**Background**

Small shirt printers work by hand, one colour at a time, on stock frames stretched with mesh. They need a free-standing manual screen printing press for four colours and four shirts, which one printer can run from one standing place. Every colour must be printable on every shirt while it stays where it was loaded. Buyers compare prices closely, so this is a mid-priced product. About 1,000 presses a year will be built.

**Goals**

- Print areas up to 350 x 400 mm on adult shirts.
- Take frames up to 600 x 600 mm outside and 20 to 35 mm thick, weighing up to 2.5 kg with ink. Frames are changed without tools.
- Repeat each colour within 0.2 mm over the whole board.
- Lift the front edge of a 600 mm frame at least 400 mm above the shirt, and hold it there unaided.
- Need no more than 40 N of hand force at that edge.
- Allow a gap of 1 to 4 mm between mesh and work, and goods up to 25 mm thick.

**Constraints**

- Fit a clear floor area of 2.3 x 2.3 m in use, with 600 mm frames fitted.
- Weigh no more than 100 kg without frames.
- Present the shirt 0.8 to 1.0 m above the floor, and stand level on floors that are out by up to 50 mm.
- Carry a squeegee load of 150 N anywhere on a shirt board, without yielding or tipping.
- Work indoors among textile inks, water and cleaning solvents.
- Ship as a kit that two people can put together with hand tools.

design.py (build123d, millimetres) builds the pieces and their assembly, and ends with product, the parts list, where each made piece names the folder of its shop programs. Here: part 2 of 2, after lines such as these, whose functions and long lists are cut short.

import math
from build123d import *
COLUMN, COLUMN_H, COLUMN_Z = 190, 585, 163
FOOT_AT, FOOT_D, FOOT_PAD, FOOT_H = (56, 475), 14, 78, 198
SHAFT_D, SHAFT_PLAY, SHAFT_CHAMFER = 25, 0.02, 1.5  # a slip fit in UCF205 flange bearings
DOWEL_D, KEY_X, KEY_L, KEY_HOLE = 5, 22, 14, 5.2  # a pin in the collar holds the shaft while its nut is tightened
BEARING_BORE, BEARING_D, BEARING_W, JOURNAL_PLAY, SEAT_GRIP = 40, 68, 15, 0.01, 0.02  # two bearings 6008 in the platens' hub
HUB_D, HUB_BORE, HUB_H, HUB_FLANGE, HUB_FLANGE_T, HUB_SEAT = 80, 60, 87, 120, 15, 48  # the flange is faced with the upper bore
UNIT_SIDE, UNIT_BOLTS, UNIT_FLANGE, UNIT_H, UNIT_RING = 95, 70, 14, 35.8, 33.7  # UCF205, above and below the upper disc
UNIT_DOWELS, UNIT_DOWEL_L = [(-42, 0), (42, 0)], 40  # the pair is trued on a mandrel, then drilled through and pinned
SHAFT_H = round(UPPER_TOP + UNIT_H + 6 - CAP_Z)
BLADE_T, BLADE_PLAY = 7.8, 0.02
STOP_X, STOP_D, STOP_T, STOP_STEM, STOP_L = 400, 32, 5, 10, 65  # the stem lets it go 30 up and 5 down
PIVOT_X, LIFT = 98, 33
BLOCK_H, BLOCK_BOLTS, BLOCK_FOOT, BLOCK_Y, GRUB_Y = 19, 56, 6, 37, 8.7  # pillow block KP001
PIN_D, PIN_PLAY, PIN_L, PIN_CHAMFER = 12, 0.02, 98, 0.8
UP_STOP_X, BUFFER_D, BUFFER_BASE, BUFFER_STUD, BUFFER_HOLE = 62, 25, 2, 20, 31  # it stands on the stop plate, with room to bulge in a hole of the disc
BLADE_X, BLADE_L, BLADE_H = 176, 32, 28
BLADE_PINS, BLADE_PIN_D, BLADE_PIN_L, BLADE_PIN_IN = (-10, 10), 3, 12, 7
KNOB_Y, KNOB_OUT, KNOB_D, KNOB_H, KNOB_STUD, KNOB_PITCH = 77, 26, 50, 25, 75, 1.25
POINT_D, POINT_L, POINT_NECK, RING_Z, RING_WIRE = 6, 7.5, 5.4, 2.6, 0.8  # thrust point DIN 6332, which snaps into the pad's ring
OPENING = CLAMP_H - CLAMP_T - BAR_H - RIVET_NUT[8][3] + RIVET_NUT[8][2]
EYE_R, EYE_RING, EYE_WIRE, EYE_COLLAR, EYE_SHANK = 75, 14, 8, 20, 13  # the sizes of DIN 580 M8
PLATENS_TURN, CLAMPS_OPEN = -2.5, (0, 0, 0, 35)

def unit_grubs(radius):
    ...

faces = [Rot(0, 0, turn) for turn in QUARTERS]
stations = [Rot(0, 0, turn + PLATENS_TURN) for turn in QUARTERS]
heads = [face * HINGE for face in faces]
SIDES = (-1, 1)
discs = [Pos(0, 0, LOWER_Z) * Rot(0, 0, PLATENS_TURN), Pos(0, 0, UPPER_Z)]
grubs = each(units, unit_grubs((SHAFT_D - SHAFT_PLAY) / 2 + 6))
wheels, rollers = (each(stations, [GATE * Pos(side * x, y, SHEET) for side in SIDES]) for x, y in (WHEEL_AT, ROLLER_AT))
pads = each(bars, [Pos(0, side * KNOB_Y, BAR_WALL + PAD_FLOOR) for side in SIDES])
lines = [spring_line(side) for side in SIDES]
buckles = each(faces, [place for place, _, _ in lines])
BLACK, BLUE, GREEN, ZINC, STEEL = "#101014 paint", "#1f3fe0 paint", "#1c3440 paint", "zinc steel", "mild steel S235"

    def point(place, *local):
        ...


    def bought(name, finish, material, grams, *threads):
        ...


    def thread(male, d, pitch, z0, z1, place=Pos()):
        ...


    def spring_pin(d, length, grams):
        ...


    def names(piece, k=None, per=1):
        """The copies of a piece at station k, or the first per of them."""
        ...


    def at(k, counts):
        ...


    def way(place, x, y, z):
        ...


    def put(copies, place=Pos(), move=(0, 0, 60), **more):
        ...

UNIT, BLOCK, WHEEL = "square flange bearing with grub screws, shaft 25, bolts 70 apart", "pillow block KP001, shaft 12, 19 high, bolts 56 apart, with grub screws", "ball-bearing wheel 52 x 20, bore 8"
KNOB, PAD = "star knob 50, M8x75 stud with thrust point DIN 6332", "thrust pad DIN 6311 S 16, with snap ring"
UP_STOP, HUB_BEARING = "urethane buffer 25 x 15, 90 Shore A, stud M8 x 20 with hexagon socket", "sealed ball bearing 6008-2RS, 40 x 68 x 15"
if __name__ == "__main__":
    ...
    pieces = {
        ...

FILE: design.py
        "Channel bolt": bought("carriage bolt M8 x 25, DIN 603, class 8.8, zinc plated", ZINC, "steel, class 8.8", 14.9, thread(True, 8, 1.25, -6.25, -25)),
        **{f"{name} nut": bought("flange nut M8, smooth, class 8, zinc plated, DIN 6923", ZINC, "steel, class 8", 7.86, thread(False, 8, 1.25, 0, 8))
           for name in ("Seam", "Leg", "Gate", "Wheel", "Roller", "Bracket", "Channel")},
        # the grub screws come with their bearing units, and are listed apart
        **{name: {"bought": size} for name, size in {
            "Foot nut": "ISO4032 M14", "Dome nut": "DIN1587 M14", "Shaft washer": "ISO7089 M20", "Shaft nut": "ISO7040 M20", "Bearing bolt": "ISO4017 M10x55",
            "Bearing nut": "ISO4032 M10", "Platen screw": "WOOD 4x16", "Roller inner ring": "BEARING 608", "Roller outer ring": "BEARING 608",
            "Stop lock nut": "ISO4035 M10", "Up-stop nut": "ISO4032 M8", "Block grub screw": "ISO4026 M4x4", "Bearing grub screw": "ISO4026 M6x6", "Blade screw": "ISO4762 M4x12",
            "Hub screw": "ISO4762 M10x25", "Turnbuckle nut": "ISO7040 M5"}.items()},
        **{name: {"bought": size, "finish": ZINC} for name, size in {"Guide screw": "ISO4762 M8x10", "Tilt screw": "ISO4026 M6x8", "Turnbuckle bolt": "ISO4762 M5x20"}.items()},
        "Roller screw": {"bought": "ISO4762 M8x25", "finish": "blackened steel"},
        "Roller spacer": bought("eccentric spacer, bore 8, spigot 11, throw 0.5, 16 across flats", ZINC, ZINC, 6),
        "Hub spacer": bought("steel spacer 25.2 x 48 x 3", ZINC, ZINC, 31),
        "Shaft pin": spring_pin(DOWEL_D, KEY_L, 1.3), "Bearing pin": spring_pin(DOWEL_D, UNIT_DOWEL_L, 3.8), "Blade pin": spring_pin(BLADE_PIN_D, BLADE_PIN_L, 0.4),
        "Hub bearing inner ring": bought(HUB_BEARING, "bright steel", "bearing steel 100Cr6", 85),
        "Hub bearing outer ring": bought(HUB_BEARING, "bright steel", "bearing steel 100Cr6", 110),
        "Down-stop": bought("levelling screw M10 x 65, round steel pad 32, hexagon socket in the stem", ZINC, ZINC, 65, thread(True, STOP_STEM, 1.5, -STOP_T, -STOP_T - STOP_L)),
        "Levelling foot": bought("levelling foot M14 x 175, pressed steel base 78, 500 kg", ZINC, ZINC, 310, thread(True, FOOT_D, 2, 23, FOOT_H)),
        "Flange bearing housing": bought(UNIT, GREEN, "cast iron", 640),
        "Flange bearing outer ring": bought(UNIT, "bright steel", "bearing steel 100Cr6 with rubber seals", 105),
        "Flange bearing inner ring": bought(UNIT, "bright steel", "bearing steel 100Cr6", 86, *[thread(False, 6, 1, 0, (SHAFT_D - UNIT_RING) / 2, seat) for seat in unit_grubs(UNIT_RING / 2)]),
        "Pillow block housing": bought(BLOCK, "zinc", "zinc", 45),
        "Pillow block outer ring": bought(BLOCK, "blackened steel", "bearing steel 100Cr6 with rubber seals", 15),
        "Pillow block inner ring": bought(BLOCK, "bright steel", "bearing steel 100Cr6", 13, thread(False, 4, 0.7, 6, 8.5, Pos(0, GRUB_Y, BLOCK_H))),
        "Guide wheel tyre": bought(WHEEL, "#58b4f0 plastic", "polyurethane", 23),
        "Guide wheel hub": bought(WHEEL, "white plastic", "PA6", 35),
        "Guide wheel inner ring": bought(WHEEL, "bright steel", "bearing steel 100Cr6", 11),
        "Stop rivet nut": bought("blind rivet nut M10, flat head, sheet 1-3.5, steel", ZINC, ZINC, 10.67, thread(False, 10, 1.5, -10, -20)),
        "Clamp rivet nut": bought("blind rivet nut M8, flat head, sheet 5.5-8, steel", ZINC, ZINC, 8, thread(False, 8, KNOB_PITCH, -13.5, -21.5)),
        "Up-stop screw": bought(UP_STOP, ZINC, ZINC, 14, thread(True, 8, 1.25, -BUFFER_BASE, -BUFFER_BASE - BUFFER_STUD)),
        "Up-stop buffer": bought(UP_STOP, "black plastic", "polyurethane", 7),
        "Star knob": bought(KNOB, "black plastic", "PA6-GF30", 26),
        "Star knob stud": bought(KNOB, ZINC, ZINC, 30, thread(True, 8, KNOB_PITCH, KNOB_STUD, POINT_L)),
        "Clamp pad": bought(PAD, "blackened steel", "case-hardened steel", 12),
        "Clamp pad ring": {**bought(PAD, "bright steel", "spring steel", 0.1), "flexible": True},
        "Eye bolt": bought("high-tensile eye bolt M8, grade 8, 200 kg at 90 degrees", ZINC, "forged alloy steel", 47, thread(True, 8, 1.25, 0, -EYE_SHANK)),
        "Turnbuckle": bought("turnbuckle M5, jaw and eye, with lock nuts, 98 to 152 long, stainless, working load 150 kg", "stainless steel", "stainless steel 304", 45),
    }

    FOUR = range(4)
    HEAD = {"Print arm": 1, "Hinge pin": 1, "Heel plate": 1, "Ear plate": 1, "Blade": 1, "Blade screw": 2, "Blade pin": 2, "Pillow block inner ring": 2, "Block grub screw": 2,
            "Clamp bracket": 1, "Tilt screw": 4, "Bracket bolt": 2, "Bracket nut": 2, "Clamp channel": 1, "Channel bolt": 2, "Channel nut": 2, "Clamp rivet nut": 2,
            "Turnbuckle": 2, "Turnbuckle bolt": 2, "Turnbuckle nut": 2}
    STATION = {"Platen arm": 1, "Arm sleeve": 6, "Arm bolt": 4, "Guide screw": 2, "Platen plate": 1, "Platen": 1, "Platen screw": 6, "Gate": 1, "Gate bolt": 2, "Gate nut": 2,
               "Guide wheel inner ring": 2, "Wheel bolt": 2, "Wheel nut": 2, "Roller spacer": 2, "Roller inner ring": 2, "Roller screw": 2, "Roller nut": 2,
               "Stop rivet nut": 1, "Stop lock nut": 1, "Down-stop": 1}
    LOWER_HUB = {"Lower turntable": 1, "Platen hub": 1, "Hub bearing outer ring": 2, "Hub screw": 4}
    UPPER_HUB = {"Upper turntable": 1, "Stop plate": 1, "Flange bearing housing": 2, "Flange bearing outer ring": 2, "Bearing bolt": 4, "Bearing nut": 4, "Bearing pin": 2}
    HINGES = {"Pillow block housing": 2, "Pillow block outer ring": 2, "Block bolt": 4, "Up-stop screw": 1, "Up-stop buffer": 1, "Up-stop nut": 1, "Eye spacer": 1, "Eye bolt": 1, "Spacer bolt": 1, "Spring": 2}
    PADS = {"Clamp pad": 1, "Clamp pad ring": 1}

    def joint(name, kind, on, place, axis=(0, 0, 1), **more):
        return {"name": name, "type": kind, "on": on, "moves": name, "at": list(place.position), "axis": way(place, *axis), **more}

    # What is set with a spanner (clamp height and tilt, both stops, rollers, wheels, turnbuckles, feet) has no joint
    bodies = {"stand": ["Column panel-1"],
              "platens": [*at(0, LOWER_HUB), *[name for k in FOUR for name in at(k, STATION)]],
              "heads": [*at(0, UPPER_HUB), *[name for k in FOUR for name in at(k, HINGES)]]}
    joints = [joint("platens", "hinge", "stand", discs[0]), joint("heads", "hinge", "stand", discs[1])]
    joins = [["Shaft pin-1", "Centre shaft-1", "press"]]
    for n in (1, 2):
        joins += [[f"Hub bearing outer ring-{n}", "Platen hub-1", "press"], [f"Bearing pin-{n}", "Upper turntable-1", "press"]]
    ends, loops, coils = [], [], []

    for k, n in zip(FOUR, range(1, 5)):
        head, bar, pair = f"head {n}", f"bar {n}", (2 * k + 1, 2 * k + 2)
        turns = [360 * (gap - CLAMPS_OPEN[k]) / KNOB_PITCH for gap in (0, OPENING)]
        bodies |= {head: at(k, HEAD), bar: [f"Pressure bar-{n}", *at(2 * k, PADS), *at(2 * k + 1, PADS)]}
        joints.append(joint(head, "hinge", "heads", heads[k], (0, 1, 0), range=[0, LIFT], after={"platens": -PLATENS_TURN}))
        ends += [{"joint": head, "at": 0, "between": [f"Heel plate-{n}", f"Up-stop buffer-{n}"]}, {"joint": head, "at": LIFT, "between": [f"Clamp channel-{n}", f"Down-stop-{n}"]}]
        # MIG, in a jig and before coating; all else goes on after it
        joins += [[f"{piece}-{n}", f"Print arm-{n}", "weld"] for piece in ("Hinge pin", "Heel plate", "Ear plate")]
        joins += [[piece, f"Platen arm-{n}", "weld"] for piece in at(k, {"Platen plate": 1, "Arm sleeve": 6})]
        joins.append([f"Stop rivet nut-{n}", f"Platen arm-{n}", "crimp"])
        for m, (_, anchor, hook) in zip(pair, lines):
            bodies |= {f"knob {m}": at(m - 1, {"Star knob": 1, "Star knob stud": 1}),
                       f"wheel {m}": [f"Guide wheel tyre-{m}", f"Guide wheel hub-{m}"], f"roller {m}": [f"Roller outer ring-{m}"]}
            joints += [joint(f"knob {m}", "screw", head, pads[m - 1], pitch=KNOB_PITCH, range=turns),
                       joint(f"wheel {m}", "hinge", "platens", wheels[m - 1]), joint(f"roller {m}", "hinge", "platens", rollers[m - 1])]
            joins += [[f"Clamp rivet nut-{m}", f"Clamp channel-{n}", "crimp"], [f"Turnbuckle bolt-{m}", f"Ear plate-{n}", "linked"], [f"Blade pin-{m}", f"Blade-{n}", "press"]]
            coils.append({"copy": f"Spring-{m}", "from": ["heads", point(faces[k], *anchor)], "to": [head, point(faces[k], *hook)]})
        joints.append(joint(bar, "hinge", f"knob {pair[0]}", pads[2 * k]))
        loops.append({"between": [bar, f"knob {pair[1]}"], "at": list(pads[2 * k + 1].position), "axis": way(heads[k], 0, 0, 1)})

    def unit(n):
        return [f"Flange bearing {part}-{n}" for part in ("housing", "outer ring", "inner ring")]

    def bearing(n):
        return [f"Hub bearing {part} ring-{n}" for part in ("outer", "inner")]

    def group(name, steps, place=Pos(), move=(0, 0, 60)):
        return [{"group": name, "steps": steps}, put([f"@{name}"], place, move)]

    # the panels are bolted to the cap first, so that the seams close to its size
    order = [put(names("Column panel", k), move=(0, 0, COLUMN_H + 10)) for k in FOUR]
    order += group("cap", [put(["Column cap-1"]), *group("shaft", [put(["Centre shaft-1"]), put(["Shaft pin-1"], move=(0, 0, -15))]),
                           put(["Shaft washer-1"], move=(0, 0, -30)), put(["Shaft nut-1"], move=(0, 0, -30))])
    order += [put(names("Cap bolt", k), face, (20, 0, 0)) for k, face in enumerate(faces)]
    for k, face in enumerate(faces):
        order += [put(names("Seam bolt", k, 4), face, (20, 0, 0)), put(names("Seam nut", k, 4), face, (-14, 0, 0)), put(names("Leg", k), face, (50, 0, 0)),
                  put(names("Leg bolt", k, 3), face, (20, 0, 0)), put(names("Leg nut", k, 3), face, (-14, 0, 0))]
    lower_nuts, upper_nuts = (names("Foot nut", per=16)[start::2] for start in (0, 1))
    for n in range(8):
        order += group(f"foot {n + 1}", [put(names("Levelling foot", n)), put([lower_nuts[n]], move=(0, 0, 80))], move=(0, 0, -70))
    for k, face in enumerate(faces):
        order += [{"put": nuts_on, "path": [[0, 0, rise], way(face, 0, 60, 0)]} for nuts_on, rise in ((upper_nuts[2 * k:2 * k + 2], 62), (names("Dome nut", k, 2), 20))]
    order += group("lower hub", [put(["Platen hub-1"]), put(bearing(1), move=(0, 0, -20)), put(bearing(2), move=(0, 0, 20)), put(["Lower turntable-1"]),
                                 put(names("Hub screw", per=4)), put(names("Guide screw", per=8), move=(0, 0, 20))], move=(0, 0, SHAFT_H))
    for k, station in enumerate(stations):
        steps = [put(names("Gate", k))]
        for piece, out in (("Roller spacer", -10), ("Roller inner ring", -15), ("Roller screw", -30), ("Roller nut", 20), ("Guide wheel tyre", -30), ("Wheel bolt", -45), ("Wheel nut", 20)):
            rest = {"Roller inner ring": {"Roller outer ring": 2}, "Guide wheel tyre": {"Guide wheel hub": 2, "Guide wheel inner ring": 2}}.get(piece, {})
            steps.append(put(at(k, {piece: 2, **rest}), station, (out, 0, 0)))
        order += group(f"platen arm {k + 1}", [put(names("Platen arm", k)), put(names("Arm sleeve", k, 6)), put(names("Platen plate", k)), put(names("Stop rivet nut", k))])
        order += [put(names("Arm bolt", k, 4)), *group(f"gate {k + 1}", steps), put(names("Gate bolt", k, 2)), put(names("Gate nut", k, 2), move=(0, 0, -20))]
        order += group(f"down-stop {k + 1}", [put(names("Down-stop", k)), put(names("Stop lock nut", k), move=(0, 0, -STOP_L))], move=(0, 0, STOP_L))
    order += [put(names("Platen", per=4)), put(names("Platen screw", per=24), move=(0, 0, -20)), put(["Hub spacer-1"], move=(0, 0, 100))]
    # the grub screws are only started here, and tightened once the hub rests on its spacer
    order += group("upper hub", [
        put(["Upper turntable-1"]), put(["Stop plate-1"], move=(0, 0, -20)), put(unit(1), move=(0, 0, -40)), put(unit(2)),
        *[put(names("Bearing grub screw", n), grub, (0, 0, 10)) for n, grub in enumerate(grubs)],
        put(names("Bearing bolt", per=4)), put(names("Bearing nut", per=4), move=(0, 0, -20)), put(names("Bearing pin", per=2)),
        put(at(0, {"Up-stop screw": 4, "Up-stop buffer": 4})), put(names("Up-stop nut", per=4), move=(0, 0, -20)),
        put(names("Eye spacer", per=4)), put(names("Spacer bolt", per=4), move=(0, 0, -25)), put(names("Eye bolt", per=4))], move=(0, 0, 100))
    for k, head in enumerate(heads):
        steps = [put(names("Print arm", k)), put(names("Hinge pin", k), head, (0, PIN_L, 0)), put(names("Heel plate", k), move=(0, 0, -20)), put(names("Ear plate", k), head, (0, 0, -20)),
                 *group(f"blade {k + 1}", [put(names("Blade", k)), put(names("Blade pin", k, 2), head, (0, 0, 15))], head, (0, 0, -20)), put(names("Blade screw", k, 2), head, (0, 0, -35))]
        steps += [put(at(2 * k + n, {f"Pillow block {part}": 1 for part in ("housing", "outer ring", "inner ring")}), head, (0, 30 * side, 0)) for n, side in enumerate(SIDES)]
        order += [*group(f"print arm {k + 1}", steps), put(names("Block bolt", k, 4), move=(0, 0, 25)), put(names("Block grub screw", k, 2), move=(0, 0, 15))]
    for k, head in enumerate(heads):
        order += group(f"clamp {k + 1}", [
            put(names("Clamp channel", k)), put(names("Clamp rivet nut", k, 2), head, (0, 0, 25)), put(names("Clamp bracket", k), head, (-20, 0, 0)),
            put(names("Tilt screw", k, 4), head, (0, 0, 15)), put(names("Channel bolt", k, 2), head, (50, 0, 0)), put(names("Channel nut", k, 2), head, (-20, 0, 0)), put(names("Pressure bar", k), head, (50, 0, 0)),
            *[put(at(2 * k + n, PADS), head, (0, 70 * side, 0)) for n, side in enumerate(SIDES)],
            put(at(k, {"Star knob": 2, "Star knob stud": 2}), head, (0, 0, KNOB_STUD + 5))], head, (80, 0, 0))
        order += [put(names("Bracket bolt", k, 2), head), put(names("Bracket nut", k, 2), head, (0, 0, -25))]
    # springs are hooked on slack, and the turnbuckles then drawn up by 32
    for n, buckle in enumerate(buckles):
        order += [put(names(piece, n), buckle, move) for piece, move in (("Turnbuckle", (20, 0, 0)), ("Turnbuckle bolt", (0, 0, 25)), ("Turnbuckle nut", (0, 0, -15)))]
    order += [put(names("Spring", n), move=(0, 0, 40)) for n in range(8)]

    # any blade must fit any gate, and the hub's seats grip their bearings in line
    seats = [[(BEARING_D - SEAT_GRIP) / 2, 0, z] for z in (HUB_H - BEARING_W / 2, BEARING_W / 2)]
    tolerances = {
        "Blade": {"datums": [[0, 0, 0], [0, -BLADE_H / 2, -BLADE_T / 2]], "features": [{"at": [0, -BLADE_H / 2, BLADE_T / 2], "place": 0.005}]},
        "Platen hub": {"datums": [[(HUB_D + HUB_FLANGE) / 4, 0, HUB_SEAT], seats[0]], "features": [{"at": seats[0], "size": "JS7"}, {"at": seats[1], "size": "JS7", "position": 0.04}]}}

    product = {
        "name": "Four-colour, four-station screen printing press", "yearly": 1000,
        "pieces": pieces, "bodies": bodies, "joins": joins, "joints": joints, "stops": ends, "loops": loops, "springs": coils, "order": order, "tolerances": tolerances,
        "show": [{"move": {"platens": -PLATENS_TURN}, "seconds": 0.4}, {"move": {"head 1": LIFT}, "seconds": 1}, {"move": {"head 1": 0}, "seconds": 0.8},
                 {"move": {"heads": 90}, "seconds": 1.2}, {"move": {"head 4": LIFT}, "seconds": 1}, {"move": {"head 4": 0}, "seconds": 0.8},
                 {"move": {"platens": 90 - PLATENS_TURN}, "seconds": 1.2}],
        "carries": [{"on": ["Platen-1"], "newtons": 150}],
        "spec": {"grams": 100000, "loads": [{"on": "Platen-1", "newtons": 150}, {"joint": "head 1", "newtons": 40}, {"joint": "knob 1", "newton_metres": 3.5}]},
    }
